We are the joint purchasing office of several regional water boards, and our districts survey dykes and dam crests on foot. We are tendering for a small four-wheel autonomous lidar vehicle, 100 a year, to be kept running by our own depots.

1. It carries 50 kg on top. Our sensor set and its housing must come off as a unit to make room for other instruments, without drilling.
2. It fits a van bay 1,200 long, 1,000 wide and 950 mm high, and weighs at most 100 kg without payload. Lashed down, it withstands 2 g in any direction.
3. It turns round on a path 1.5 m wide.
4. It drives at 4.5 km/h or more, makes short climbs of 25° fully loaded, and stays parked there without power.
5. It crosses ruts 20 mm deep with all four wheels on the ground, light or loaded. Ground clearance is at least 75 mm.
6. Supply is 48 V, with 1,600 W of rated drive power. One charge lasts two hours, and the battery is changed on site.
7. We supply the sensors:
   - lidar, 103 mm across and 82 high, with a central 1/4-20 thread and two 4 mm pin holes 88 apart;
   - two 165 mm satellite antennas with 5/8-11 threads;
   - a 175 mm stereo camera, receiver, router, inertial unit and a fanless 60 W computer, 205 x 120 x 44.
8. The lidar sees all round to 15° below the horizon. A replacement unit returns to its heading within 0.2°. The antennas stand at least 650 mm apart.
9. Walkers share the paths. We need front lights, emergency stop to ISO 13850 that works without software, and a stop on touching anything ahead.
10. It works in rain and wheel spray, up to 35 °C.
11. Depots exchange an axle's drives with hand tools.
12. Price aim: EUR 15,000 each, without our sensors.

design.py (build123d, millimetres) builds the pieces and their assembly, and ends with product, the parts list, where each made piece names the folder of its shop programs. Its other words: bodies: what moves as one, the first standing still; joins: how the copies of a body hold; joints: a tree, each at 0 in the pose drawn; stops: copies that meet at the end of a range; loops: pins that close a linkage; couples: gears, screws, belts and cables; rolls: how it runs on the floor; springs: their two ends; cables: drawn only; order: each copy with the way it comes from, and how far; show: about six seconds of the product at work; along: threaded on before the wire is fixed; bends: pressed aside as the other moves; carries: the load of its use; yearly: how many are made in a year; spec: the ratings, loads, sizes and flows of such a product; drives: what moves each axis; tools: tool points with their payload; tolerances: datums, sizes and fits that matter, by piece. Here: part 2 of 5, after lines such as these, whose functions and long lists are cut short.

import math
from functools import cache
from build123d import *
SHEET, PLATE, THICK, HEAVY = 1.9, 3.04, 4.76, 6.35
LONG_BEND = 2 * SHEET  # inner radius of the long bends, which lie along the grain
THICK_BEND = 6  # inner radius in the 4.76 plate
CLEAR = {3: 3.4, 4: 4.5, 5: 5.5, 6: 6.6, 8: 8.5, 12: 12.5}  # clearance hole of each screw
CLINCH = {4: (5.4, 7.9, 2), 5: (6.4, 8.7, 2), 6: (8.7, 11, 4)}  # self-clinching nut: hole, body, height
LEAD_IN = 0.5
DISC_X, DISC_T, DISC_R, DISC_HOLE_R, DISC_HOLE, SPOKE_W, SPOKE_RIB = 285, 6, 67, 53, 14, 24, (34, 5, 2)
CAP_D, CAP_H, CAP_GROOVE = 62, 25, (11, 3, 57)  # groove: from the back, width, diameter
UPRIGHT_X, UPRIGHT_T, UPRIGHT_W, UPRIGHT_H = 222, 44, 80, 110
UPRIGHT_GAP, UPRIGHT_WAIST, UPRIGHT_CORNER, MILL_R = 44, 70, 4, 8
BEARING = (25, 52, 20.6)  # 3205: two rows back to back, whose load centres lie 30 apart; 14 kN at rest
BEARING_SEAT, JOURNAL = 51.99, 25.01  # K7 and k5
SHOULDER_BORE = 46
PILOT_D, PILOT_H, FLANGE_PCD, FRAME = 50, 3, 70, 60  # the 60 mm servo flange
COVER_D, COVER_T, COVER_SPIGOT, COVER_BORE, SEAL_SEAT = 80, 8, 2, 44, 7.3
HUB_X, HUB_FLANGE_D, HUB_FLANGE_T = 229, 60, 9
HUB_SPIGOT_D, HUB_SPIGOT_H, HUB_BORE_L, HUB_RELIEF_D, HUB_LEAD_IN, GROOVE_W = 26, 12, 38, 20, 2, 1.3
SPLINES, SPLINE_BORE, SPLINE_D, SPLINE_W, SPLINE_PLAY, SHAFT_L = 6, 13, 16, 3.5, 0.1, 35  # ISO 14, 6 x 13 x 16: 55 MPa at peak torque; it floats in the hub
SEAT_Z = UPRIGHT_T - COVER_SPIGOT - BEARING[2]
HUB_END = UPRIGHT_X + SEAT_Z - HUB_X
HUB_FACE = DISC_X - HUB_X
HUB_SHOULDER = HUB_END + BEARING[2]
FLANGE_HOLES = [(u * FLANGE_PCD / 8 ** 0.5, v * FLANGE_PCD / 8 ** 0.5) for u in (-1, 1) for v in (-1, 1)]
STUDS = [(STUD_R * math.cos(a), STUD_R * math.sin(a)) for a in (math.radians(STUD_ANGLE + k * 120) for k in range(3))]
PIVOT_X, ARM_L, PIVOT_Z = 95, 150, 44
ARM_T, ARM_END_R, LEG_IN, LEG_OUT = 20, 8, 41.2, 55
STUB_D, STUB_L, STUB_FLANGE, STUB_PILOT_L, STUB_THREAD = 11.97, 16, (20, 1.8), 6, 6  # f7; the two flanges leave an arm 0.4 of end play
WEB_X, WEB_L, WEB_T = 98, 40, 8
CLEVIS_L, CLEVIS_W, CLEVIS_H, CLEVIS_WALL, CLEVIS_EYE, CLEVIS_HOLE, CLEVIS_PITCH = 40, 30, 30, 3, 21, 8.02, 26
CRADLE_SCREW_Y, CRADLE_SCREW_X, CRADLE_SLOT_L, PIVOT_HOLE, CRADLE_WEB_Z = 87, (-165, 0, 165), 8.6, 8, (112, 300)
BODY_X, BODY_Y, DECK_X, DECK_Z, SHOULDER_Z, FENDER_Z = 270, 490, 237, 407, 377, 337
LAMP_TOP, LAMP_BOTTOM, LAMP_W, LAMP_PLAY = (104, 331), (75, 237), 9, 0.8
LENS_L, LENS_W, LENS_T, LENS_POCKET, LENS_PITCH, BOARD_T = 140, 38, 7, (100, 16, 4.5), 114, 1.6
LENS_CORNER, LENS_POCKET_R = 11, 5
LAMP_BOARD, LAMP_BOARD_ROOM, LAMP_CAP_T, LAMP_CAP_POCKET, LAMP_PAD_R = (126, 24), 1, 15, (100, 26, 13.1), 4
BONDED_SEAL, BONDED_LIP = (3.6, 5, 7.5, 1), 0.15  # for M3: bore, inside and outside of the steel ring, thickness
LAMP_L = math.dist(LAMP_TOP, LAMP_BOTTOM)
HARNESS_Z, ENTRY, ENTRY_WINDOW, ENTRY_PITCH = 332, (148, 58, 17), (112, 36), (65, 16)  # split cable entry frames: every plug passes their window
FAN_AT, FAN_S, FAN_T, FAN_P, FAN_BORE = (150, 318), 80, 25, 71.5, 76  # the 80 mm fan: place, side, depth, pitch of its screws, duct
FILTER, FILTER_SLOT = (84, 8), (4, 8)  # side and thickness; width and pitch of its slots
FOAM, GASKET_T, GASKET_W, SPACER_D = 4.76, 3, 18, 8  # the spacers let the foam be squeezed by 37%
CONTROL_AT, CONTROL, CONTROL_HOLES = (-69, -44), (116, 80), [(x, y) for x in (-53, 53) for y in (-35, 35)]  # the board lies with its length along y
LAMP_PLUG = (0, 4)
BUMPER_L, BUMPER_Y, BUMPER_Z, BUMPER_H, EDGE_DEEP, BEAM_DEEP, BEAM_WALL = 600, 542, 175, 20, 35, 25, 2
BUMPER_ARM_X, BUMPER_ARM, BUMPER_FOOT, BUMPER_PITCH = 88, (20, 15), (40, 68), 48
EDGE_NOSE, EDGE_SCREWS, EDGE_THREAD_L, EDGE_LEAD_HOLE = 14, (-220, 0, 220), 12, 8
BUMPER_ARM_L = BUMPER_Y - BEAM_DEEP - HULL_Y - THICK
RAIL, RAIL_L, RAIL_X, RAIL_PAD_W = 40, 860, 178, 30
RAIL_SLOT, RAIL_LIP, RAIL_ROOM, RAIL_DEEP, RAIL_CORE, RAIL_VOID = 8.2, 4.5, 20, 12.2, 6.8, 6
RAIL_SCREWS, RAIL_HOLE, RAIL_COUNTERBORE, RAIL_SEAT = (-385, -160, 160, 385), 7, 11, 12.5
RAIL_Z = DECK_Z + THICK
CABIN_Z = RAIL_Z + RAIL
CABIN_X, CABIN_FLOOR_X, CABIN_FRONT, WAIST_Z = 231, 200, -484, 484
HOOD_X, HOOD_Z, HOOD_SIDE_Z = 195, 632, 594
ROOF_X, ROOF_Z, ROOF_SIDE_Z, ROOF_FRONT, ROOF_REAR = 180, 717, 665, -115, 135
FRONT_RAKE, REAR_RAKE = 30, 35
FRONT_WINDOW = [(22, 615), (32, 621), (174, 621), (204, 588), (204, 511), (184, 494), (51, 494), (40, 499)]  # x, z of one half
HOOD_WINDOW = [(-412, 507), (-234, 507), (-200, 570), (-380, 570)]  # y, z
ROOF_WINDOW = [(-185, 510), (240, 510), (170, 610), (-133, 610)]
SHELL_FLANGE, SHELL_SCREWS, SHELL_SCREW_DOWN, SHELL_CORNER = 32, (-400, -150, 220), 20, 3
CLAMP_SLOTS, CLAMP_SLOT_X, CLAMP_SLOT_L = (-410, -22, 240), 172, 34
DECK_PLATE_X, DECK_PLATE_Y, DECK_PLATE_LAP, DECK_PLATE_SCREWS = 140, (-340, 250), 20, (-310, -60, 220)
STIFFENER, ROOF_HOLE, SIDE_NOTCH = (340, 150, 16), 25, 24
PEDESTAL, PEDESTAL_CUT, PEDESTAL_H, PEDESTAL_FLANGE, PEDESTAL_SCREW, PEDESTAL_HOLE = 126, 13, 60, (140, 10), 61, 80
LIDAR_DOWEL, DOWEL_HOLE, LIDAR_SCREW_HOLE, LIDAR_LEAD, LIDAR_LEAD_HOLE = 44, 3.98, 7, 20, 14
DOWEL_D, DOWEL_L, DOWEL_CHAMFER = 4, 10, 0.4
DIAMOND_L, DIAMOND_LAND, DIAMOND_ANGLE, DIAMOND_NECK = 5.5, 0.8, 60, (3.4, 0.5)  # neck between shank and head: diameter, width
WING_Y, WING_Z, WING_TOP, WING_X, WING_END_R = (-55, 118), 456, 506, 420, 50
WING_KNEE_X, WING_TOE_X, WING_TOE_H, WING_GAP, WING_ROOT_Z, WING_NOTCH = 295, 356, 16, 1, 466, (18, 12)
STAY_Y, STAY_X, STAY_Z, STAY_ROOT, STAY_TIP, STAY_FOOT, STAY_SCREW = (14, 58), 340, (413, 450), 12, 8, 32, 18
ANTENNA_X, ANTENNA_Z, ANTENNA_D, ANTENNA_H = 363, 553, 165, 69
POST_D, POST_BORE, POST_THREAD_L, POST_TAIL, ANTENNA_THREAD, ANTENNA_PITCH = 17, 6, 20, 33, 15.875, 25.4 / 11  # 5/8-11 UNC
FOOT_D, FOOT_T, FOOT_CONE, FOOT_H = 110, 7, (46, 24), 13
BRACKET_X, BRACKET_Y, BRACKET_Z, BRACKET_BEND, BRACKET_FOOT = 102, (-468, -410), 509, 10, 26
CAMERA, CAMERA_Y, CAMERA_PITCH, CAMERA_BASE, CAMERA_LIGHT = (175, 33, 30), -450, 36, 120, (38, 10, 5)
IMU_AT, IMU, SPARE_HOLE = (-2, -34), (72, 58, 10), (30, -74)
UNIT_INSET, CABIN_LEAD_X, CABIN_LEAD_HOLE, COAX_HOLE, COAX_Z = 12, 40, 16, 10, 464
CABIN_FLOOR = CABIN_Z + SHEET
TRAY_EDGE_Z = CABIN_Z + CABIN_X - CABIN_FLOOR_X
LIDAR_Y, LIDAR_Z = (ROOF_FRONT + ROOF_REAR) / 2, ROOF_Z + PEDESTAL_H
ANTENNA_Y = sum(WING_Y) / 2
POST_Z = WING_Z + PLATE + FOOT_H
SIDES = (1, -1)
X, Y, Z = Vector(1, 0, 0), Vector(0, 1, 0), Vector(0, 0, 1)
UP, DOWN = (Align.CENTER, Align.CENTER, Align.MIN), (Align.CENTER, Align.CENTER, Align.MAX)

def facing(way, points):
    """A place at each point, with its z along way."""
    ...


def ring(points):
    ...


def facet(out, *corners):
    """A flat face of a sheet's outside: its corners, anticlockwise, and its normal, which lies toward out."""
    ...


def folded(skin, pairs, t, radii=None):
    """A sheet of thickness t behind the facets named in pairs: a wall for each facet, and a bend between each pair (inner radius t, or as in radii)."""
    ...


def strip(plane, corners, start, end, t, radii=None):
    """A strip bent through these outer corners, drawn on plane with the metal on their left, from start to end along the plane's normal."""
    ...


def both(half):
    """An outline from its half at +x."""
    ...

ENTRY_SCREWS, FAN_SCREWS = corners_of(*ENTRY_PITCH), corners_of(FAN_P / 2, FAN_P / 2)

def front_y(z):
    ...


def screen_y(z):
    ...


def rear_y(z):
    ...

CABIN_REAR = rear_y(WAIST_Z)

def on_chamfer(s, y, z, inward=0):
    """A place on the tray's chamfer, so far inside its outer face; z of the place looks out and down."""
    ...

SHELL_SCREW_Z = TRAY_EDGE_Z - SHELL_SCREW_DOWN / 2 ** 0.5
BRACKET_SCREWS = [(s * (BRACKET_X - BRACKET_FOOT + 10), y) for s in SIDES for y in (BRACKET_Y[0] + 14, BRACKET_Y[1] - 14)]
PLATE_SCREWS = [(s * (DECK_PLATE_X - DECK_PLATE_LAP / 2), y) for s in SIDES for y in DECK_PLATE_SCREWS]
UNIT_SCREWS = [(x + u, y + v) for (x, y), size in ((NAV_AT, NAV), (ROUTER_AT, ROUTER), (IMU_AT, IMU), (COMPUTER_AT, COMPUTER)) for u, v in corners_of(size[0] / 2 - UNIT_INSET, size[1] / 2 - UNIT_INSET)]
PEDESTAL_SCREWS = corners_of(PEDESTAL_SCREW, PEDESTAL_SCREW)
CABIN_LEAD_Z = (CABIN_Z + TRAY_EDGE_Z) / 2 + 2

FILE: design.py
@cache
def cabin_skin():
    tuck_z, tuck = TRAY_EDGE_Z + SHEET * 2 ** 0.5, SHELL_FLANGE / 2 ** 0.5  # the sides tuck in behind the tray's chamfers
    on = lambda rake, half: [(x, rake(z), z) for x, z in both(half)]
    foot = [(CABIN_X - SHELL_CORNER, WAIST_Z), (CABIN_X, WAIST_Z + SHELL_CORNER)]  # clears the tray's chamfers
    skin = {
        "front": facet(-Y, *on(front_y, [*foot, (CABIN_X, HOOD_SIDE_Z), (HOOD_X, HOOD_Z)])),
        "screen": facet(-Y, *on(screen_y, [(HOOD_X, HOOD_Z), (CABIN_X, HOOD_SIDE_Z), (CABIN_X, ROOF_SIDE_Z), (ROOF_X, ROOF_Z)])),
        "rear": facet(Y, *on(rear_y, [*foot, (CABIN_X, ROOF_SIDE_Z), (ROOF_X, ROOF_Z)])),
        "hood": facet(Z, *both([(HOOD_X, front_y(HOOD_Z), HOOD_Z), (HOOD_X, screen_y(HOOD_Z), HOOD_Z)])),
        "roof": facet(Z, *both([(ROOF_X, ROOF_FRONT, ROOF_Z), (ROOF_X, ROOF_REAR, ROOF_Z)]))}
    for s in SIDES:
        band = lambda first, last, *rows: [(s * x, first(z), z) for x, z in rows] + [(s * x, last(z), z) for x, z in rows[::-1]]
        outline = [(front_y, tuck_z), (front_y, HOOD_SIDE_Z), (screen_y, HOOD_SIDE_Z), (screen_y, ROOF_SIDE_Z), (rear_y, ROOF_SIDE_Z), (rear_y, tuck_z)]
        skin["side", s] = facet(s * X, *[(s * CABIN_X, rake(z), z) for rake, z in outline])
        skin["hood bevel", s] = facet(s * X, *band(front_y, screen_y, (CABIN_X, HOOD_SIDE_Z), (HOOD_X, HOOD_Z)))
        skin["roof bevel", s] = facet(s * X, *band(screen_y, rear_y, (CABIN_X, ROOF_SIDE_Z), (ROOF_X, ROOF_Z)))
        skin["tuck", s] = facet(s * X, *band(lambda z: CABIN_FRONT + 8, lambda z: CABIN_REAR - 8, (CABIN_X, tuck_z), (CABIN_X - tuck, tuck_z - tuck)))
    return skin


def cabin_side(s):
    with BuildPart() as side:
        add(folded(cabin_skin(), [(("side", s), (name, s)) for name in ("hood bevel", "roof bevel", "tuck")], SHEET))
        with BuildSketch(Plane.YZ):
            Polygon(*HOOD_WINDOW, align=None)
            Polygon(*ROOF_WINDOW, align=None)
            with Locations((ANTENNA_Y, TRAY_EDGE_Z + 7)):  # room for the antenna's lead
                Rectangle(SIDE_NOTCH, 2 * SHELL_FLANGE, align=(Align.CENTER, Align.MAX))
        extrude(amount=BODY_X, both=True, mode=Mode.SUBTRACT)
        with Locations(*[on_chamfer(s, y, SHELL_SCREW_Z, SHEET) for y in SHELL_SCREWS]):
            Hole(CLINCH[4][0] / 2, 2 * SHEET)
    return side.part


def make_cabin_side_left():
    return cabin_side(1)


def make_cabin_side_right():
    return cabin_side(-1)


def make_hood():
    with BuildPart() as hood:
        add(folded(cabin_skin(), [("hood", "front")], SHEET))
        with BuildSketch(Plane((0, CABIN_FRONT, WAIST_Z), x_dir=X, z_dir=cabin_skin()["front"][1])):
            Polygon(*[(x, (z - WAIST_Z) / math.cos(math.radians(FRONT_RAKE))) for x, z in both(FRONT_WINDOW)[::-1]], align=None)
        extrude(amount=-SHEET, mode=Mode.SUBTRACT)
    return hood.part


def make_roof():
    with BuildPart() as roof:
        add(folded(cabin_skin(), [("roof", "screen"), ("roof", "rear")], SHEET))
        with Locations((0, LIDAR_Y, ROOF_Z)):  # under the pedestal
            with Locations((0, LIDAR_LEAD)):
                Hole(ROOF_HOLE / 2, 2 * SHEET)
            with Locations(*PEDESTAL_SCREWS):
                Hole(CLEAR[5] / 2, 2 * SHEET)  # wide, for the weld's scatter
    return roof.part


def make_roof_stiffener():
    long, wide, deep = STIFFENER
    with BuildPart() as channel:
        add(strip(Plane.YZ, both([(wide / 2, -deep), (wide / 2, 0)]), -long / 2, long / 2, SHEET))
        with Locations((0, LIDAR_LEAD)):
            Hole(ROOF_HOLE / 2)
        with Locations(*PEDESTAL_SCREWS):
            Hole(CLINCH[4][0] / 2)
    return channel.part


def make_cabin_tray():
    section = both([(CABIN_FLOOR_X, CABIN_Z), (CABIN_X, TRAY_EDGE_Z)])
    skin = {"front": facet(-Y, *[(x, CABIN_FRONT, z) for x, z in section]), "rear": facet(Y, *[(x, CABIN_REAR, z) for x, z in section]),
            "floor": facet(-Z, *both([(CABIN_FLOOR_X, CABIN_FRONT, CABIN_Z), (CABIN_FLOOR_X, CABIN_REAR, CABIN_Z)]))}
    for s in SIDES:
        skin[s] = facet(s * X, (s * CABIN_FLOOR_X, CABIN_FRONT, CABIN_Z), (s * CABIN_FLOOR_X, CABIN_REAR, CABIN_Z), (s * CABIN_X, CABIN_REAR, TRAY_EDGE_Z), (s * CABIN_X, CABIN_FRONT, TRAY_EDGE_Z))
    with BuildPart() as tray:
        add(folded(skin, [("floor", name) for name in ("front", "rear", *SIDES)], SHEET, {("floor", s): LONG_BEND for s in SIDES}))
        with BuildSketch(Plane.XY.offset(CABIN_Z)):
            with Locations((0, sum(DECK_PLATE_Y) / 2)):  # under the equipment plate
                RectangleRounded(2 * (DECK_PLATE_X - DECK_PLATE_LAP), DECK_PLATE_Y[1] - DECK_PLATE_Y[0] - 2 * DECK_PLATE_LAP, 10)
            with Locations(*[(s * CLAMP_SLOT_X, y) for s in SIDES for y in CLAMP_SLOTS]):
                SlotOverall(CLAMP_SLOT_L, CLEAR[6])
            with Locations(*PLATE_SCREWS, *BRACKET_SCREWS):
                Circle(CLEAR[4] / 2)
        extrude(amount=SHEET, mode=Mode.SUBTRACT)
        for d, z, ys in ((CLEAR[4], SHELL_SCREW_Z, SHELL_SCREWS), (COAX_HOLE, COAX_Z, [ANTENNA_Y])):
            with Locations(*[on_chamfer(s, y, z) for s in SIDES for y in ys]):
                Hole(d / 2, 2 * SHEET)
        with Locations(*facing(Y, both([(CABIN_LEAD_X, CABIN_REAR, CABIN_LEAD_Z)]))):
            Hole(CABIN_LEAD_HOLE / 2, 2 * SHEET)
    return tray.part


def make_equipment_plate():
    with BuildPart() as plate:
        with BuildSketch():
            with Locations((0, sum(DECK_PLATE_Y) / 2)):
                RectangleRounded(2 * DECK_PLATE_X, DECK_PLATE_Y[1] - DECK_PLATE_Y[0], 5)
        extrude(amount=PLATE)
        with Locations(*PLATE_SCREWS):
            Hole(CLINCH[4][0] / 2)
        with Locations(*UNIT_SCREWS):
            Hole(CLEAR[3] / 2)
        with Locations(*both([SPARE_HOLE])):
            Hole(CLEAR[5] / 2)
    return plate.part


def make_camera_bracket():
    half = [(BRACKET_X - BRACKET_FOOT, CABIN_FLOOR), (BRACKET_X, CABIN_FLOOR), (BRACKET_X, BRACKET_Z)]
    with BuildPart() as bracket:
        add(strip(Plane.XZ, both(half), -BRACKET_Y[1], -BRACKET_Y[0], SHEET, [SHEET, BRACKET_BEND, BRACKET_BEND, SHEET]))
        with Locations(*both([(CAMERA_PITCH / 2, CAMERA_Y, BRACKET_Z)])):
            Hole(CLEAR[3] / 2, 2 * SHEET)
        with Locations(*[(x, y, CABIN_FLOOR) for x, y in BRACKET_SCREWS]):
            Hole(CLINCH[4][0] / 2, 2 * SHEET)
    return bracket.part


def make_wing():
    root, side = CABIN_FLOOR_X + WING_ROOT_Z - CABIN_Z + WING_GAP, CABIN_X + WING_GAP  # its cheeks follow the cabin, whose shell lifts off between the wings
    cheek = [(root, WING_Z), (WING_TOE_X, WING_Z), (WING_TOE_X, WING_Z + WING_TOE_H), (WING_KNEE_X, WING_TOP), (side, WING_TOP), (side, TRAY_EDGE_Z), (root, WING_ROOT_Z)]
    skin = {"floor": facet(-Z, (root, WING_Y[0], WING_Z), (WING_X, WING_Y[0], WING_Z), (WING_X, WING_Y[1], WING_Z), (root, WING_Y[1], WING_Z))}
    for e, y in zip((-1, 1), WING_Y):
        skin["cheek", e] = facet(e * Y, *[(x, y, z) for x, z in cheek])
    with BuildPart() as wing:
        add(folded(skin, [("floor", ("cheek", e)) for e in SIDES], PLATE))
        with BuildSketch(Plane.XY.offset(WING_Z)):
            with Locations((WING_X, ANTENNA_Y)):
                Rectangle(2 * WING_END_R, WING_Y[1] - WING_Y[0])
                RectangleRounded(3 * WING_END_R, WING_Y[1] - WING_Y[0] - 4 * PLATE, WING_END_R, align=(Align.MAX, Align.CENTER), mode=Mode.SUBTRACT)
        extrude(amount=PLATE, mode=Mode.SUBTRACT)
        with Locations((root, ANTENNA_Y, WING_Z)):  # for the antenna's lead
            Box(2 * WING_NOTCH[0], WING_NOTCH[1], 4 * PLATE, mode=Mode.SUBTRACT)
        with Locations((ANTENNA_X, ANTENNA_Y, WING_Z)):
            Hole(CLEAR[12] / 2, 2 * PLATE)
    return wing.part


RAIL_SIDE, RAIL_MIDDLE = RAIL_X + RAIL / 2, RAIL_Z + RAIL / 2


def make_wing_stay():  # carries the wing on the rail's side slot
    (low, high), root = STAY_Z, RAIL_SIDE + STAY_ROOT
    outline = [(RAIL_SIDE, low), (root, low), (STAY_X, WING_Z - STAY_TIP), (STAY_X, WING_Z), (root + WING_Z - high, WING_Z), (root, high), (RAIL_SIDE, high)]
    skin = {"rib": facet(-Y, *[(x, 0, z) for x, z in outline]), "foot": facet(-X, *[(RAIL_SIDE, y, z) for y, z in ((0, low), (STAY_FOOT, low), (STAY_FOOT, high), (0, high))])}
    with BuildPart() as stay:
        add(folded(skin, [("rib", "foot")], THICK, {("rib", "foot"): THICK_BEND}))
        with Locations(*facing(X, [(RAIL_SIDE, STAY_SCREW, RAIL_MIDDLE)])):
            Hole(CLEAR[6] / 2, 2 * THICK)
    return stay.part


def octagon():
    a, b = PEDESTAL / 2, PEDESTAL / 2 - PEDESTAL_CUT
    return [(-b, -a), (b, -a), (a, -b), (a, b), (b, a), (-b, a), (-a, b), (-a, -b)]


def make_pedestal_wall():
    skin = {k: facet((u0 + u1, v0 + v1, 0), (u0, v0, PLATE), (u1, v1, PLATE), (u1, v1, PEDESTAL_H - THICK), (u0, v0, PEDESTAL_H - THICK)) for k, ((u0, v0), (u1, v1)) in enumerate(ring(octagon()))}
    with BuildPart() as wall:
        add(folded({k: skin[k] for k in (0, 1, 2, 4, 3)}, [(0, 1), (1, 2), (2, 3)], SHEET))
    return wall.part


def make_pedestal_cap():
    with BuildPart() as cap:
        with BuildSketch():
            Polygon(*octagon(), align=None)
        extrude(amount=THICK)
        Hole(LIDAR_SCREW_HOLE / 2)  # 1/4-20 screw of the lidar
        with GridLocations(2 * LIDAR_DOWEL, 0, 2, 1):
            Hole(DOWEL_HOLE / 2)
        with Locations((0, LIDAR_LEAD)):  # the lidar's socket stands through it
            Hole(LIDAR_LEAD_HOLE / 2)
    return cap.part


def make_pedestal_foot():
    side, corner = PEDESTAL_FLANGE
    with BuildPart() as foot:
        with BuildSketch():
            RectangleRounded(side, side, corner)
            Circle(PEDESTAL_HOLE / 2, mode=Mode.SUBTRACT)
        extrude(amount=PLATE)
        with Locations(*PEDESTAL_SCREWS):
            Hole(CLEAR[4] / 2)
    return foot.part


# ---------------------------------------------------------------- Milled, turned and sawn pieces

def turned(*profile):
    """The half section (radius, z) of a round piece."""
    with BuildSketch(Plane.XZ) as section:
        Polygon(*profile, align=None)
    return section.sketch


def make_wishbone():  # z and x of its pivots: 0, and 0 and ARM_L
    with BuildPart() as arm:
        with BuildSketch(Plane.XZ.offset(LEG_IN), Plane.XZ.offset(-LEG_OUT)):
            with Locations((ARM_L / 2, 0)):
                RectangleRounded(ARM_L + ARM_T, ARM_T, ARM_END_R)
        extrude(amount=LEG_OUT - LEG_IN)
        with BuildSketch(Plane.XY.offset(-ARM_T / 2)):
            with Locations((WEB_X, 0)):
                Rectangle(WEB_L + 2 * MILL_R, 2 * LEG_IN)
                with GridLocations(WEB_L + ARM_L, 0, 2, 1):
                    RectangleRounded(ARM_L, 2 * LEG_IN, MILL_R, mode=Mode.SUBTRACT)
        extrude(amount=WEB_T)
        for x, d in ((0, BUSH_OD), (ARM_L, BUSH_BORE)):  # H7, for the bushes and for the outer screw's shoulder
            with Locations(*[p for s in SIDES for p in facing(s * Y, [(x, s * LEG_OUT, 0)])]):
                CounterSinkHole(d / 2, d / 2 + LEAD_IN, LEG_OUT - LEG_IN + 1, 90)
        with Locations((WEB_X, 0)), GridLocations(CLEVIS_PITCH, 0, 2, 1):
            Hole(5 / 2)  # M5
    return arm.part


def stub_outline():
    (flange, t), journal = STUB_FLANGE, STUB_D / 2
    return [(flange / 2, 0), (flange / 2, t), (journal + 0.4, t), (journal, t + 0.4), (journal, STUB_L - LEAD_IN), (journal - LEAD_IN, STUB_L)]


def make_pivot_stub():  # the motor sweeps the room between an arm's inner ends, so each end has a stub of its own; a fitted screw draws its flange on to the cradle
    pilot, bore = PIVOT_HOLE / 2 + 0.01, STUB_THREAD / 2
    with BuildPart() as stub:
        revolve(turned(*stub_outline(), (bore, STUB_L), (bore, STUB_PILOT_L), (pilot, STUB_PILOT_L), (pilot, LEAD_IN), (pilot + LEAD_IN, 0)))
    return stub.part


UPRIGHT_PIVOT = PIVOT_X + ARM_L - UPRIGHT_X


def make_upright():  # z is the wheel's axis
    seat = BEARING_SEAT / 2
    with BuildPart() as upright:
        with BuildSketch():
            RectangleRounded(UPRIGHT_H, UPRIGHT_W, UPRIGHT_CORNER)
            with GridLocations(UPRIGHT_WAIST + UPRIGHT_H, 0, 2, 1):
                RectangleRounded(UPRIGHT_H, UPRIGHT_GAP, MILL_R, mode=Mode.SUBTRACT)
            with Locations(*FLANGE_HOLES):
                Circle(CLEAR[5] / 2, mode=Mode.SUBTRACT)
        extrude(amount=UPRIGHT_T)
        revolve(turned((0, 0), (PILOT_D / 2 + LEAD_IN, 0), (PILOT_D / 2, LEAD_IN), (PILOT_D / 2, PILOT_H + 1), (SHOULDER_BORE / 2, PILOT_H + 1), (SHOULDER_BORE / 2, SEAT_Z),
                       (seat, SEAT_Z), (seat, UPRIGHT_T - LEAD_IN), (seat + LEAD_IN, UPRIGHT_T), (0, UPRIGHT_T)), mode=Mode.SUBTRACT)
        with Locations(*[p for s in SIDES for p in facing(s * Y, both([(PIVOT_Z, s * UPRIGHT_W / 2, UPRIGHT_PIVOT)]))]):  # H7, for the bushes
            CounterSinkHole(BUSH_OD / 2, BUSH_OD / 2 + LEAD_IN, UPRIGHT_W / 2, 90)
    return upright.part


def hub_outline():
    seat, land, flange, spigot = JOURNAL / 2, SEAL_D / 2, HUB_FLANGE_D / 2, HUB_SPIGOT_D / 2 - 0.03
    back, end = HUB_FACE - HUB_FLANGE_T, HUB_FACE + HUB_SPIGOT_H
    return [(seat - LEAD_IN, 0), (seat, LEAD_IN), (seat, HUB_SHOULDER), (land - 0.6, HUB_SHOULDER), (land, HUB_SHOULDER + 1.5), (land, back), (flange - LEAD_IN, back), (flange, back + LEAD_IN),
            (flange, HUB_FACE - LEAD_IN), (flange - LEAD_IN, HUB_FACE), (spigot, HUB_FACE), (spigot, end - 1), (spigot - 1, end)]


def spline_section(play=0):
    with BuildSketch() as section:
        with PolarLocations(0, SPLINES // 2, angular_range=180):
            Rectangle(2 * SPLINE_D, SPLINE_W - play / 2)
        Circle((SPLINE_D - play) / 2, mode=Mode.INTERSECT)
        Circle((SPLINE_BORE - play) / 2)
    return section.sketch


def make_hub():
    end, bore = HUB_FACE + HUB_SPIGOT_H, SPLINE_BORE / 2
    with BuildPart() as hub:
        revolve(turned(*hub_outline(), (HUB_RELIEF_D / 2, end), (HUB_RELIEF_D / 2, HUB_BORE_L), (bore, HUB_BORE_L), (bore, HUB_LEAD_IN), (bore + HUB_LEAD_IN, 0)))
        revolve(turned(*[(r, z) for r, zs in ((CIRCLIP_GROOVE / 2, (HUB_END, HUB_END - GROOVE_W)), (SEAL_D, (HUB_END - GROOVE_W, HUB_END))) for z in zs]), mode=Mode.SUBTRACT)  # DIN 471
        extrude(spline_section(), amount=HUB_BORE_L, mode=Mode.SUBTRACT)
        with Locations(*[(x, y, HUB_FACE) for x, y in STUDS]):
            Hole(8 / 2, HUB_FLANGE_T + 1)  # M8
    return hub.part


def cover_outline():
    rim, spigot, seat = COVER_D / 2, BEARING[1] / 2 - 0.03, SEAL_OD / 2
    return [(COVER_BORE / 2, -COVER_SPIGOT), (spigot - 0.3, -COVER_SPIGOT), (spigot, 0.3 - COVER_SPIGOT), (spigot, 0), (rim, 0), (rim, COVER_T - LEAD_IN), (rim - LEAD_IN, COVER_T),
            (seat + LEAD_IN, COVER_T), (seat, COVER_T - LEAD_IN), (seat, COVER_T - SEAL_SEAT), (COVER_BORE / 2, COVER_T - SEAL_SEAT)]


def make_bearing_cover():
    with BuildPart() as cover:
        revolve(turned(*cover_outline()))
        with Locations(*FLANGE_HOLES):
            Hole(CLEAR[5] / 2)
    return cover.part


CAP_RECESS = HUB_SPIGOT_H - DISC_T + 1


def cap_outline():
    rim, (groove_z, groove_w, groove_d), recess = CAP_D / 2, CAP_GROOVE, HUB_SPIGOT_D / 2
    return [(0, CAP_RECESS), (recess, CAP_RECESS), (recess, LEAD_IN), (recess + LEAD_IN, 0), (rim, 0), (rim, groove_z), (groove_d / 2, groove_z), (groove_d / 2, groove_z + groove_w),
            (rim, groove_z + groove_w), (rim, CAP_H - 1.5), (rim - 1.5, CAP_H), (0, CAP_H)]


def make_hub_cap():
    with BuildPart() as cap:
        revolve(turned(*cap_outline()))
        with Locations(*STUDS):
            Hole(CLEAR[8] / 2)
    return cap.part


def make_damper_clevis():
    with BuildPart() as clevis:
        with BuildSketch(Plane.YZ):
            Rectangle(CLEVIS_W, CLEVIS_H, align=(Align.CENTER, Align.MIN))
            with Locations((0, CLEVIS_WALL)):
                Rectangle(CLEVIS_W - 2 * CLEVIS_WALL, CLEVIS_H, align=(Align.CENTER, Align.MIN), mode=Mode.SUBTRACT)
        extrude(amount=CLEVIS_L / 2, both=True)
        with Locations(*facing(Y, [(0, 0, CLEVIS_EYE)])):
            Hole(CLEVIS_HOLE / 2)
        with GridLocations(CLEVIS_PITCH, 0, 2, 1):
            Hole(CLEAR[5] / 2)
    return clevis.part


def rail_section():
    """The rail's outline and hollows, as corners (x, z, radius)."""
    face, lip, floor = RAIL / 2, RAIL / 2 - RAIL_LIP, RAIL / 2 - RAIL_DEEP
    half = [(RAIL_SLOT / 2, face, 0.5), (RAIL_SLOT / 2, lip, 0.5), (RAIL_ROOM / 2, lip, 0.5), (RAIL_ROOM / 2, RAIL_ROOM / 2 + 2.4, 0.5), (floor - 2.4, floor, 1)]
    quarter = lambda points: [[(x, z, r), (-z, x, r), (-x, -z, r), (z, -x, r)][k] for k in range(4) for x, z, r in points]
    void = [(face - 2 - u * RAIL_VOID, face - 2 - v * RAIL_VOID, 2) for u, v in ((0, 0), (1, 0), (1, 1), (0, 1))]
    return quarter([(face, face, 3.5), *both(half)]), [quarter(void)[k:k + 4] for k in range(0, 16, 4)]


def make_rail():
    outline, voids = rail_section()
    with BuildPart() as rail:
        with BuildSketch(Plane.XZ) as section:
            Polygon(*[p[:2] for p in outline], align=None)
            for void in voids:
                Polygon(*[p[:2] for p in void], align=None, mode=Mode.SUBTRACT)
            corners = [p for shape in (outline, *voids) for p in shape]
            for radius in sorted({p[2] for p in corners}):
                fillet([v for v in section.vertices() if any(r == radius and math.dist((v.X, v.Y), (x, z)) < 1e-4 for x, z, r in corners)], radius)
            Circle(RAIL_CORE / 2, mode=Mode.SUBTRACT)
        extrude(amount=RAIL_L / 2, both=True)
        with Locations(*[(0, y, RAIL / 2) for y in RAIL_SCREWS]):
            CounterBoreHole(RAIL_HOLE / 2, RAIL_COUNTERBORE / 2, RAIL_SEAT)
    return rail.part


def make_bumper_beam():  # a closed tube, whose end bears 1.9 kN; its front face lies at y = 0
    with BuildPart() as beam:
        with BuildSketch(Plane.YZ):
            with Locations((BEAM_DEEP / 2, 0)):
                Rectangle(BEAM_DEEP, BUMPER_H)
                Rectangle(BEAM_DEEP - 2 * BEAM_WALL, BUMPER_H - 2 * BEAM_WALL, mode=Mode.SUBTRACT)
        extrude(amount=BUMPER_L / 2, both=True)
        with Locations(*facing(Y, [(x, 0, 0) for x in EDGE_SCREWS])):
            Hole(CLEAR[4] / 2)
        with Locations(*facing(Y, [(BUMPER_ARM_X, 0, 0)])):  # the edge's lead comes through the hollow arm
            Hole(EDGE_LEAD_HOLE / 2)
    return beam.part


def make_bumper_arm():
    with BuildPart() as arm:
        with BuildSketch():
            Rectangle(*BUMPER_ARM)
            Rectangle(BUMPER_ARM[0] - 2 * BEAM_WALL, BUMPER_ARM[1] - 2 * BEAM_WALL, mode=Mode.SUBTRACT)
        extrude(amount=BUMPER_ARM_L)
    return arm.part


def make_lamp_lens():  # the tongue stands in the nose's slot
    with BuildPart() as lens:
        with BuildSketch():
            RectangleRounded(LENS_L, LENS_W, LENS_CORNER)
        extrude(amount=LENS_T)
        with BuildSketch():
            SlotOverall(LAMP_L, LAMP_W)
        extrude(amount=-SHEET)
        with BuildSketch(Plane.XY.offset(LENS_T)):
            RectangleRounded(*LENS_POCKET[:2], LENS_POCKET_R)
        extrude(amount=-LENS_POCKET[2], mode=Mode.SUBTRACT)
        with GridLocations(LENS_PITCH, 0, 2, 1):
            Hole(3 / 2)  # M3
    return lens.part


def make_lamp_cap():  # keeps the wheels' spray off the lamp board; its two pads clamp the board and set the gasket's squeeze
    with BuildPart() as cap:
        with BuildSketch():
            RectangleRounded(LENS_L, LENS_W, LENS_CORNER)
        extrude(amount=LAMP_CAP_T)
        with BuildSketch():
            RectangleRounded(*LAMP_BOARD, LAMP_PAD_R)
        extrude(amount=BOARD_T - GASKET_T)
        with BuildSketch(Plane.XY.offset(LAMP_CAP_POCKET[2])):
            RectangleRounded(*LAMP_CAP_POCKET[:2], LENS_POCKET_R)
        extrude(amount=-LAMP_CAP_T - GASKET_T, mode=Mode.SUBTRACT)
        with GridLocations(LENS_PITCH, 0, 2, 1):
            Hole(CLEAR[3] / 2)
        with Locations((LAMP_PLUG[0], -LAMP_PLUG[1])):
            Hole(COAX_HOLE / 2)
    return cap.part


POST_L = ANTENNA_Z - POST_Z
POST_RELIEF = ((9.4, 4), (12.6, 4))  # thread reliefs, below and above: diameter, width


def post_outline():
    (low_d, low_w), (top_d, top_w) = POST_RELIEF
    tail, top, end = 12 / 2, ANTENNA_THREAD / 2, POST_L + POST_THREAD_L
    return [(POST_BORE / 2, -POST_TAIL), (tail - 1.2, -POST_TAIL), (tail, 1.2 - POST_TAIL), (tail, -low_w), (low_d / 2, -low_w), (low_d / 2, 0), (POST_D / 2, 0), (POST_D / 2, POST_L),
            (top_d / 2, POST_L), (top_d / 2, POST_L + top_w), (top, POST_L + top_w), (top, end - 1.5), (top - 1.5, end), (POST_BORE / 2, end)]


def make_antenna_post():  # M12 below, 5/8-11 UNC above
    with BuildPart() as post:
        revolve(turned(*post_outline()))
    return post.part


def foot_outline():
    return [(CLEAR[12] / 2, 0), (FOOT_D / 2, 0), (FOOT_D / 2, FOOT_T - 2), (FOOT_D / 2 - 2, FOOT_T), (FOOT_CONE[0] / 2, FOOT_T), (FOOT_CONE[1] / 2, FOOT_H), (CLEAR[12] / 2, FOOT_H)]


def make_antenna_foot():
    with BuildPart() as foot:
        revolve(turned(*foot_outline()))
    return foot.part


# ---------------------------------------------------------------- Circuit boards, bare

def make_control_board():
    with BuildPart() as board:
        with BuildSketch():
            Rectangle(*CONTROL)
            with Locations(*CONTROL_HOLES):
                Circle(3.2 / 2, mode=Mode.SUBTRACT)
        extrude(amount=BOARD_T)
    return board.part


def make_lamp_board():
    with BuildPart() as board:
        with BuildSketch():
            Rectangle(*LAMP_BOARD)
            with GridLocations(LENS_PITCH, 0, 2, 1):
                Circle(3.2 / 2, mode=Mode.SUBTRACT)
        extrude(amount=BOARD_T)
    return board.part


# ---------------------------------------------------------------- Catalogue parts, to their data sheets

# ISO 7379, by the shoulder's diameter (h8): thread, pitch, length below the shoulder, neck and its length, head and its height, hexagon socket and its depth
SHOULDER_SCREWS = {8: (6, 1, 11, 4.58, 2.6, 13, 5.5, 4, 3.3), 12: (10, 1.5, 16, 7.91, 3, 18, 8, 6, 4.9)}
SHOULDER_RELIEF = 2  # under the head, where the shoulder doesn't guide
EYE_SCREW, INNER_SCREW, OUTER_SCREW = (8, CLEVIS_W), (PIVOT_HOLE, 10), (12, 2 * LEG_OUT)  # diameter and length of the shoulder


def make_shoulder_screw(d, length):
    m, pitch, tail, neck, neck_l, head, high, key, socket = SHOULDER_SCREWS[d]
    with BuildPart() as screw:
        with Locations((0, 0, length + high)):
            Cylinder(head / 2, high, align=DOWN)
        chamfer(screw.edges().group_by(Axis.Z)[-1], 0.04 * head)
        with BuildSketch(Plane.XY.offset(length + high)):
            RegularPolygon(key / 2, 6, major_radius=False)
        extrude(amount=-socket, mode=Mode.SUBTRACT)
        with Locations((0, 0, length)):
            Cylinder(0.47 * d, SHOULDER_RELIEF, align=DOWN)
        Cylinder(d / 2, length - SHOULDER_RELIEF, align=UP)  # the ground shoulder
        chamfer(screw.edges().group_by(Axis.Z)[0], 0.03 * d)
        Cylinder(neck / 2, neck_l, align=DOWN)
        with Locations((0, 0, -neck_l)):
            Cylinder(m / 2, tail - neck_l, align=DOWN)  # the thread, at its major diameter
        chamfer(screw.edges().group_by(Axis.Z)[0], 0.6 * pitch)
    return screw.part


BUSH_BORE = 12  # shaft diameter
BUSH_OD = 14  # housing bore
BUSH_L = 12  # length in all, flange included
BUSH_FLANGE = 20  # flange diameter
BUSH_WALL = 1.0  # wall and flange thickness
BUSH_CH = 0.6  # length of the 20 degree lead-in outside


def make_bush():
    lead = BUSH_CH * math.tan(math.radians(20))
    with BuildPart() as bush:
        with Locations((0, 0, BUSH_WALL - BUSH_L)):
            Cylinder(BUSH_OD / 2, BUSH_L, align=(Align.CENTER, Align.CENTER, Align.MIN))
        chamfer(bush.edges().filter_by(GeomType.CIRCLE).sort_by(Axis.Z)[0], BUSH_CH, lead, reference=bush.faces().filter_by(GeomType.CYLINDER)[0])
        Cylinder(BUSH_FLANGE / 2, BUSH_WALL, align=(Align.CENTER, Align.CENTER, Align.MIN))
        Cylinder(BUSH_BORE / 2, 3 * BUSH_L, mode=Mode.SUBTRACT)
        fillet(bush.edges().filter_by(GeomType.CIRCLE).group_by(Axis.Z)[-1].sort_by(SortBy.RADIUS)[0], 0.9 * BUSH_WALL)  # the bend
        with Locations((0, -BUSH_FLANGE / 2, 0)):
            Box(0.1 + 0.008 * BUSH_OD, BUSH_FLANGE, 3 * BUSH_L, mode=Mode.SUBTRACT)  # the joint
    return bush.part


def make_bonded_lip():
    """The rubber inside a bonded seal's steel ring, as it stands before the screw is tightened."""
    bore, web, _, t = BONDED_SEAL
    r, w = bore / 2, web / 2
    half = [(r, 0.2 * t), (r + (w - r) / 4, t / 2 + BONDED_LIP), ((r + w) / 2, t / 2 + BONDED_LIP), (w, t / 2)]
    with BuildPart() as lip:
        revolve(turned(*[(x, t / 2 + z) for x, z in half], *[(x, t / 2 - z) for x, z in reversed(half)]))
    return lip.part


SEAL_D = 30  # shaft diameter
SEAL_OD = 47  # outer diameter, of the housing's bore
SEAL_W = 7  # width
SEAL_DUST = 1  # dust lips: 0 for type A, 1 for type AS


def make_seal():
    r, h, w = SEAL_D / 2, (SEAL_OD - SEAL_D) / 2, SEAL_W  # h is the room between shaft and housing
    ring = [(0.93, 0), (1, 0.1), (1, 0.9), (0.93, 1), (0.76, 1), (0.72, 0.95), (0.72, 0.28)]
    # the lip touches the shaft at 0.72 of the width: steep (45 deg) on the oil side, shallow (25 deg) on the air side
    lip = [(0.3, 0.28), (0.25, 0.42), (0.3, 0.56), (0.3, 0.76), (0.36, 0.8), (0.36, 0.88), (0.3, 0.95), (0.23, 0.95), (0, 0.72), (0.205, 0.28), (0.22, 0)]
    with BuildPart() as seal:
        with BuildSketch(Plane.XZ):
            with BuildLine():
                Polyline(*[(r + a * h, b * w) for a, b in ring], *[(r + a * w, b * w) for a, b in lip], close=True)
            make_face()
            with Locations((r + 0.34 * w, 0.66 * w)):
                Circle(0.07 * w)  # the garter spring, in its groove, a little to the air side of the edge
            if SEAL_DUST:
                with BuildLine():
                    Polyline(*[(r + a * w, b * w) for a, b in [(0.25, 0.02), (0.25, 0.2), (0, 0.1), (0, 0.04)]], close=True)
                make_face()
        revolve(axis=Axis.Z)
    return seal.part


CIRCLIP_T = 1.2  # ring thickness
CIRCLIP_LUG = 4.4  # height of the lugs, across the ring
CIRCLIP_B = 3  # ring's width opposite the gap
CIRCLIP_HOLE = 2  # plier holes
CIRCLIP_WIDE = 4  # width of a lug, along the ring
CIRCLIP_GROOVE = 23.9  # groove diameter
CIRCLIP_GAP = 4.2  # gap between the lugs, fitted


def make_circlip():
    inner = CIRCLIP_GROOVE / 2  # it sits on the groove's floor
    across = CIRCLIP_GAP / 2 + CIRCLIP_WIDE / 2  # from the middle to a plier hole
    with BuildPart() as ring:
        with BuildSketch() as flat:
            with Locations((0, 0.2 * CIRCLIP_B)):
                Circle(inner + 0.8 * CIRCLIP_B)  # off centre: the ring thins towards its lugs
            with Locations((-across, -0.6 * inner), (across, -0.6 * inner)):
                Rectangle(CIRCLIP_WIDE, inner + CIRCLIP_LUG, align=(Align.CENTER, Align.MAX))
            Circle(inner + CIRCLIP_LUG, mode=Mode.INTERSECT)
            Circle(inner, mode=Mode.SUBTRACT)
            Rectangle(CIRCLIP_GAP, inner + 2 * CIRCLIP_LUG, align=(Align.CENTER, Align.MAX), mode=Mode.SUBTRACT)
            fillet(flat.vertices(), 0.15 * CIRCLIP_B)
            down = math.sqrt((inner + CIRCLIP_LUG - CIRCLIP_HOLE) ** 2 - across**2)
            with Locations((-across, -down), (across, -down)):
                Circle(CIRCLIP_HOLE / 2, mode=Mode.SUBTRACT)  # for the pliers
        extrude(amount=CIRCLIP_T)
    return ring.part


SLOT_NUT_THREAD = 6  # thread diameter
SLOT_NUT_L = 22  # length along the groove
SLOT_NUT_W = 13.5  # width under the lips
SLOT_NUT_B = 6.4  # thickness under the lips
SLOT_NUT_EDGE = 4  # height of the upright sides, above the bevels
SLOT_NUT_NECK = 7.8  # width of the rib that stands in the opening
SLOT_NUT_RIB = 1.2  # height of that rib
SLOT_NUT_END = 8  # from the thread's axis to the near end
SLOT_NUT_BALL = 3.5  # diameter of the sprung ball
SLOT_NUT_OUT = 1.3  # the ball stands out, pressed in by the groove's floor

def make_slot_nut():
    low = SLOT_NUT_W / 2 - (SLOT_NUT_B - SLOT_NUT_EDGE)  # half the width of the underside, between 45 degree bevels
    with BuildPart() as nut:
        with BuildSketch(Plane.YZ.offset(-SLOT_NUT_END)):
            with BuildLine():
                Polyline((-SLOT_NUT_W / 2, 0), (-SLOT_NUT_W / 2, -SLOT_NUT_EDGE), (-low, -SLOT_NUT_B), (low, -SLOT_NUT_B), (SLOT_NUT_W / 2, -SLOT_NUT_EDGE), (SLOT_NUT_W / 2, 0),
                         (SLOT_NUT_NECK / 2, 0), (SLOT_NUT_NECK / 2, SLOT_NUT_RIB), (-SLOT_NUT_NECK / 2, SLOT_NUT_RIB), (-SLOT_NUT_NECK / 2, 0), close=True)
            make_face()
        extrude(amount=SLOT_NUT_L)
        with Locations((SLOT_NUT_L - SLOT_NUT_END - SLOT_NUT_BALL / 2 - 0.6, 0, SLOT_NUT_BALL / 2 - SLOT_NUT_B - SLOT_NUT_OUT)):
            Sphere(SLOT_NUT_BALL / 2)  # the sprung ball, which presses on the groove's floor
        Cylinder(SLOT_NUT_THREAD / 2, 4 * SLOT_NUT_B, mode=Mode.SUBTRACT)
    return nut.part


STOP_D = 22  # threaded body in the hole
STOP_COLLAR = 29.5  # collar diameter
STOP_COLLAR_H = 11  # collar height
STOP_HEAD = 40  # mushroom head diameter
STOP_HEAD_H = 19  # head height
STOP_RISE = 39  # head's top above the panel, without a key
STOP_TRAVEL = 5  # travel to the latch
STOP_KEY_D = 0  # lock barrel in the head, 0 for twist release
STOP_PANEL = SHEET  # panel thickness that it is drawn for
STOP_MAX_PANEL = 5  # thickest panel
STOP_NUT = 29  # fixing ring diameter
STOP_NUT_H = 6  # fixing ring height
STOP_DEEP = 47  # depth behind the panel's front, without solder tabs
STOP_BLOCK_W = 10  # width of one contact block
STOP_BLOCK_L = 38  # length of the contact blocks
STOP_BLOCKS = 2  # contact blocks side by side
STOP_SCREW = 5.5  # head of a terminal screw, turned from behind (0: solder tabs)
STOP_TERM_W = 0  # solder tab's width (0: screw terminals)
STOP_TERM_T = 0  # solder tab's thickness
STOP_TERM_L = 0  # solder tab's length


def make_stop_body():
    with BuildPart() as body:
        Cylinder(STOP_COLLAR / 2, STOP_COLLAR_H, align=(Align.CENTER, Align.CENTER, Align.MIN))
        fillet(body.edges().group_by(Axis.Z)[-1], 1.2)
        Cylinder(STOP_D / 2, STOP_MAX_PANEL + STOP_NUT_H + 2, rotation=(180, 0, 0), align=(Align.CENTER, Align.CENTER, Align.MIN))
        with Locations((0, 0, STOP_COLLAR_H)):
            Cylinder(0.41 * STOP_D + 0.15, 2 * STOP_TRAVEL + 2, mode=Mode.SUBTRACT)  # the head's stem slides here
    return body.part


def make_stop_head():
    with BuildPart() as head:
        with Locations((0, 0, STOP_RISE - STOP_HEAD_H / 2)):
            Cylinder(STOP_HEAD / 2, STOP_HEAD_H)
        fillet(head.edges().group_by(Axis.Z)[-1], 0.5 * STOP_HEAD_H)
        fillet(head.edges().group_by(Axis.Z)[0], 1.5)
        with Locations((0, 0, STOP_COLLAR_H - 0.8)):
            Cylinder(0.41 * STOP_D, STOP_RISE - STOP_COLLAR_H - 2, align=(Align.CENTER, Align.CENTER, Align.MIN))
        if STOP_KEY_D:
            with Locations((0, 0, STOP_RISE - 1)):
                Cylinder(STOP_KEY_D / 2, 5, align=(Align.CENTER, Align.CENTER, Align.MIN))
            with Locations((0, 0, STOP_RISE + 4)):
                Box(2, 0.55 * STOP_KEY_D, 6, mode=Mode.SUBTRACT)  # keyway
        else:
            with BuildSketch(Plane.XY.offset(STOP_RISE)):  # arrows that show the way to turn
                for a in (0, 120, 240):
                    SlotArc(CenterArc((0, 0), 0.19 * STOP_HEAD, a, 60), 0.035 * STOP_HEAD)
                    with Locations(Location((0.19 * STOP_HEAD * math.cos(math.radians(a)), 0.19 * STOP_HEAD * math.sin(math.radians(a)), 0), (0, 0, a + 30))):
                        RegularPolygon(0.07 * STOP_HEAD, 3)
            extrude(amount=-0.7, mode=Mode.SUBTRACT)
    return head.part


def make_stop_nut():
    with BuildPart() as nut:
        with Locations((0, 0, -STOP_PANEL - STOP_NUT_H / 2)):
            Cylinder(STOP_NUT / 2, STOP_NUT_H)
            with PolarLocations(STOP_NUT / 2, 12):
                Cylinder(0.05 * STOP_NUT, STOP_NUT_H, mode=Mode.SUBTRACT)
            Cylinder(STOP_D / 2, STOP_NUT_H, mode=Mode.SUBTRACT)
    return nut.part


def make_stop_contacts():
    top = -STOP_MAX_PANEL - STOP_NUT_H - 2
    with BuildPart() as contacts:
        with Locations((0, 0, top - 3)):
            Box(STOP_COLLAR, STOP_COLLAR, 6)  # coupling on the body's end
        fillet(contacts.edges().filter_by(Axis.Z), 2)
        with Locations((0, 0, (top - 6 - STOP_DEEP) / 2)):
            with GridLocations(STOP_BLOCK_W, 0, STOP_BLOCKS, 1):
                Box(STOP_BLOCK_W - 0.3, STOP_BLOCK_L, STOP_DEEP + top - 6)
        if STOP_SCREW:
            with GridLocations(STOP_BLOCK_W, STOP_BLOCK_L, STOP_BLOCKS, 2):
                with Locations((0, 0, 8 - STOP_DEEP)):
                    Box(4.5, 12, 4.5, mode=Mode.SUBTRACT)  # the wire goes in at the block's end
            with GridLocations(STOP_BLOCK_W, STOP_BLOCK_L - 10, STOP_BLOCKS, 2):
                with Locations((0, 0, -STOP_DEEP)):
                    Cylinder(STOP_SCREW / 2 + 0.5, 6, mode=Mode.SUBTRACT)
                with Locations((0, 0, 2.2 - STOP_DEEP)):
                    Cylinder(STOP_SCREW / 2, 2.4)  # terminal screw, sunk
                with Locations((0, 0, 1 - STOP_DEEP)):
                    Box(STOP_SCREW, 1, 1.6, mode=Mode.SUBTRACT)
        else:
            with Locations((0, 0, -STOP_DEEP - STOP_TERM_L / 2)):
                with GridLocations(STOP_BLOCK_W, STOP_BLOCK_L - 1.6 * STOP_TERM_W, STOP_BLOCKS, 2):
                    Box(STOP_TERM_W, STOP_TERM_T, STOP_TERM_L)
    return contacts.part


# Sealed circular connectors, IP67 when plugged or capped; the live side always has the sunk contacts
# Each socket has another number of poles, so that no plug fits the wrong one: poles, amperes each
SOCKET_POLES = {"Charge socket": (2, 20), "Outlet 48 V": (3, 20), "Outlet 24 V": (4, 20), "CAN socket": (5, 5), "Outlet 12 V": (6, 10), "Lamp socket": (7, 5)}
SOCKET_D, SOCKET_FLANGE, SOCKET_BACK, SOCKET_SEAL, SOCKET_NUT = 20, (26, 3), 12, 1, (24, 3)  # thread; flange; depth behind the panel; flat seal; nut across flats and high
SEAL_SQUEEZE = 0.2  # the flat seal is so much thicker when free
MOTOR_SOCKET, SENSOR_SOCKET = (17, 6), (12, 8)  # thread, poles
NOSE_L, PIN_L, PLUG_GRIP, PLUG_L, PLUG_ELBOW = 15, 6, 7, 32, 20


def contacts(d, poles, more=0):
    with BuildSketch() as pins:
        with PolarLocations(d / 4, poles, 90 + 180 / poles):
            Circle(d / 20 + more)
        with Locations((0, 0.36 * d)):
            Rectangle(d / 10 + 2 * more, d / 8 + 2 * more)  # the key
    return pins.sketch


def tongue(d, poles, pins, play=0):
    """What a plug sets into its socket: pins, or a spigot with holes for the socket's pins."""
    if pins:
        return contacts(d, poles, play)
    with BuildSketch() as spigot:
        Circle(d / 2 - 1.5 + play)
        add(contacts(d, poles, 0.05 - play), mode=Mode.SUBTRACT)
    return spigot.sketch


def socket_nose(d, poles, live=False):
    with BuildPart() as nose:
        Cylinder(d / 2, NOSE_L, align=UP)
        chamfer(nose.edges().group_by(Axis.Z)[-1], LEAD_IN)
        with BuildSketch(Plane.XY.offset(NOSE_L)):
            add(tongue(d, poles, live, 0.05))
        extrude(amount=-PIN_L - 1, mode=Mode.SUBTRACT)
    return nose.part


def make_socket(name):  # z = 0 is the panel's back; its lead is potted in
    (flange, t), seat = SOCKET_FLANGE, -SOCKET_SEAL
    with BuildPart() as socket:
        revolve(turned((0, 0), (SOCKET_D / 2, 0), (SOCKET_D / 2, seat), (flange / 2, seat), (flange / 2, seat - t), (SOCKET_D / 2 - 1, seat - t), (SOCKET_D / 2 - 1, -SOCKET_BACK), (0, -SOCKET_BACK)))
        add(socket_nose(SOCKET_D, SOCKET_POLES[name][0], live=True))
    return socket.part


def make_socket_cap():  # z = 0 is the socket's mouth
    with BuildPart() as cap:
        with Locations((0, 0, 3)):
            Cylinder(SOCKET_D / 2 + 2, PLUG_GRIP + 3, align=DOWN)
        chamfer(cap.edges().group_by(Axis.Z)[-1], 1)
        Cylinder(SOCKET_D / 2, PLUG_GRIP, align=DOWN, mode=Mode.SUBTRACT)
    return cap.part


def make_plug(d, poles, pins=False, angled=False):  # moulded on its lead; z = 0 is the socket's mouth, and an angled one points along +y; its ring is drawn as one with it
    body = d / 2 - 1
    with BuildPart() as plug:
        with BuildSketch(Plane.XY.offset(-PLUG_GRIP)):
            Circle(d / 2 + 2.5)
            with PolarLocations(d / 2 + 2.5, 12):
                Circle(0.7, mode=Mode.SUBTRACT)
        extrude(amount=2 * PLUG_GRIP)
        Cylinder(d / 2, PLUG_GRIP, align=DOWN, mode=Mode.SUBTRACT)
        extrude(tongue(d, poles, pins), amount=PIN_L, dir=-Z)
        if angled:
            Cylinder(body + 1, PLUG_ELBOW + body + 1, align=UP)
        with Locations(*facing(Y, [(0, 0, PLUG_ELBOW)]) if angled else [Location()]):
            Cone(body, 0.7 * body, PLUG_L, align=UP)
    return plug.part


def make_angled_plug(socket):
    return make_plug(SOCKET_D, SOCKET_POLES[socket][0], pins=True, angled=True)


FAN_HUB, FAN_BLADES, FAN_ARM = 35, 7, 3  # hub, blades, depth of the struts


def make_fan_frame():  # the air leaves at z = 0
    with BuildPart() as frame:
        with BuildSketch():
            RectangleRounded(FAN_S, FAN_S, 3.5)
            Circle(FAN_BORE / 2, mode=Mode.SUBTRACT)
            with Locations(*FAN_SCREWS):
                Circle(CLEAR[4] / 2, mode=Mode.SUBTRACT)
        extrude(amount=FAN_T)
        with BuildSketch():  # the motor's base on its struts
            Circle(FAN_HUB / 2)
            with PolarLocations(0, 2, angular_range=180):
                Rectangle(FAN_BORE + 1, 4)
        extrude(amount=FAN_ARM)
    return frame.part


def make_fan_rotor():
    low, high = FAN_ARM + 0.4, FAN_T - 0.5
    tall, tip = high - low - 0.8, FAN_BORE / 2 - 1
    with BuildPart() as blade:
        for r, lean in ((FAN_HUB / 2 - 0.6, 48), (tip + 2, 28)):
            c, s = math.cos(math.radians(lean)), math.sin(math.radians(lean))
            half = 0.47 * tall / s
            with BuildSketch(Plane((r, 0, (low + high) / 2), (0, c, s), (1, 0, 0))):
                with BuildLine():
                    ThreePointArc((-half, 0), (0, 0.14 * half + 1), (half, 0))
                    ThreePointArc((half, 0), (0, 0.14 * half), (-half, 0))
                make_face()
        loft()
        with Locations((0, 0, low)):
            Cylinder(tip, high - low, align=UP, mode=Mode.INTERSECT)
    with BuildPart() as rotor:
        with Locations((0, 0, low)):
            Cylinder(FAN_HUB / 2, high - low, align=UP)
        with PolarLocations(0, FAN_BLADES):
            add(blade.part)
    return rotor.part


def make_air_filter():  # its mat is left out
    (side, t), (slot, pitch) = FILTER, FILTER_SLOT
    with BuildPart() as louvre:
        with BuildSketch():
            RectangleRounded(side, side, 4)
            with Locations(*FAN_SCREWS):
                Circle(CLEAR[4] / 2, mode=Mode.SUBTRACT)
        extrude(amount=t)
        with BuildSketch():
            with GridLocations(0, pitch, 1, 9):
                Rectangle(side, slot)
            Circle(FAN_BORE / 2 - 1, mode=Mode.INTERSECT)
        extrude(amount=t, mode=Mode.SUBTRACT)
    return louvre.part


def make_entry_frame():  # its two halves close round the inserts; they are drawn as one
    with BuildPart() as frame:
        with BuildSketch():
            RectangleRounded(*ENTRY[:2], 4)
            RectangleRounded(*ENTRY_WINDOW, 2, mode=Mode.SUBTRACT)
            with Locations(*ENTRY_SCREWS):
                Circle(CLEAR[4] / 2, mode=Mode.SUBTRACT)
        extrude(amount=ENTRY[2])
    return frame.part


def make_entry_insert(lanes):  # slit rubber blocks, which seal and grip each lead; drawn as one
    with BuildPart() as insert:
        with BuildSketch():
            RectangleRounded(*ENTRY_WINDOW, 2)
            for x, up, d in lanes.values():
                with Locations((x, up)):
                    Circle(0.48 * d, mode=Mode.SUBTRACT)
        extrude(amount=ENTRY[2])
    return insert.part


STANDOFF_M = 3  # thread, major diameter
STANDOFF_H = 10  # length
STANDOFF_AF = 5.5  # width across flats


def make_standoff():
    with BuildPart() as standoff:
        Cylinder(0.59 * STANDOFF_AF, STANDOFF_H, align=UP)
        chamfer(standoff.edges().filter_by(GeomType.CIRCLE), 0.08 * STANDOFF_AF)  # turned ends, which cut the hexagon's corners
        with BuildSketch():
            RegularPolygon(STANDOFF_AF / 2, 6, major_radius=False, rotation=30)
        extrude(amount=STANDOFF_H, mode=Mode.INTERSECT)
        Cylinder(STANDOFF_M / 2, STANDOFF_H, align=UP, mode=Mode.SUBTRACT)  # the thread, at its major diameter
    return standoff.part


# ---------------------------------------------------------------- Standard fasteners

def make_screw(d, length, head, high, key, button=False):
    with BuildPart() as screw:
        with BuildSketch(Plane.XZ):
            with BuildLine():
                Polyline((key * 0.6 if button else head / 2, high), (0, high), (0, -length), (0.38 * d, -length), (d / 2, 0.12 * d - length), (d / 2, 0), (head / 2, 0), (head / 2, 0.15 * high))
                if button:
                    RadiusArc((head / 2, 0.15 * high), (key * 0.6, high), -0.55 * head)
                else:
                    Line((head / 2, 0.15 * high), (head / 2, high))
            make_face()
        revolve()
        with BuildSketch(Plane.XY.offset(high)):
            RegularPolygon(key / 2, 6, major_radius=False)
        extrude(amount=-0.55 * high, mode=Mode.SUBTRACT)
    return screw.part


def make_cap_screw(d, length):  # ISO 4762
    return make_screw(d, length, *{4: (7, 4, 3), 5: (8.5, 5, 4), 6: (10, 6, 5), 6.35: (9.5, 6.35, 4.76)}[d])


def make_button_screw(d, length):  # ISO 7380
    return make_screw(d, length, *{3: (5.7, 1.65, 2), 4: (7.6, 2.2, 2.5), 5: (9.5, 2.75, 3), 6: (10.5, 3.3, 4)}[d], button=True)


def make_nut(d, flats, high, collar=0, dome=False):
    with BuildPart() as nut:
        with BuildSketch():
            RegularPolygon(flats / 2, 6, major_radius=False)
        extrude(amount=high)
        if collar:
            Cylinder(0.473 * flats, high + collar, align=UP)
        if dome:
            with Locations((0, 0, high + collar)):
                Sphere(0.473 * flats, arc_size1=0, align=UP)
        Cylinder(d / 2, high + collar, align=UP, mode=Mode.SUBTRACT)
    return nut.part


def make_clinch_nut(d):
    shank, body, high = CLINCH[d]
    with BuildPart() as nut:
        revolve(turned((d / 2, -0.9), (shank / 2, -0.9), (shank / 2, 0), (body / 2, 0), (body / 2, high), (d / 2, high)))
    return nut.part


def make_ring(bore, outside, high, align=UP):
    with BuildPart() as round_piece:
        Cylinder(outside / 2, high, align=align)
        if bore:
            Hole(bore / 2)
    return round_piece.part


def make_dowel():  # ISO 2338 4 x 10
    with BuildPart() as pin:
        Cylinder(DOWEL_D / 2, DOWEL_L, align=UP)
        chamfer(pin.edges().filter_by(GeomType.CIRCLE), DOWEL_CHAMFER)
    return pin.part


def make_diamond_pin():  # its two lands lie across the line to the round dowel, so it sets the lidar's heading and leaves the pins' distance free
    slope = math.tan(math.radians(DIAMOND_ANGLE / 2))
    waist = (DIAMOND_LAND + slope * math.sqrt(DOWEL_D ** 2 - DIAMOND_LAND ** 2)) / 2
    with BuildPart() as pin:
        add(make_dowel())
        with BuildSketch(Plane.XY.offset(DOWEL_L)):
            Circle(DOWEL_D)
            Polygon((waist, 0), (0, waist / slope), (-waist, 0), (0, -waist / slope), mode=Mode.SUBTRACT)
        extrude(amount=-DIAMOND_L, mode=Mode.SUBTRACT)
        with BuildSketch(Plane.XY.offset(DOWEL_L - DIAMOND_L)):
            Circle(DOWEL_D)
            Circle(DIAMOND_NECK[0] / 2, mode=Mode.SUBTRACT)
        extrude(amount=DIAMOND_NECK[1], mode=Mode.SUBTRACT)
    return pin.part
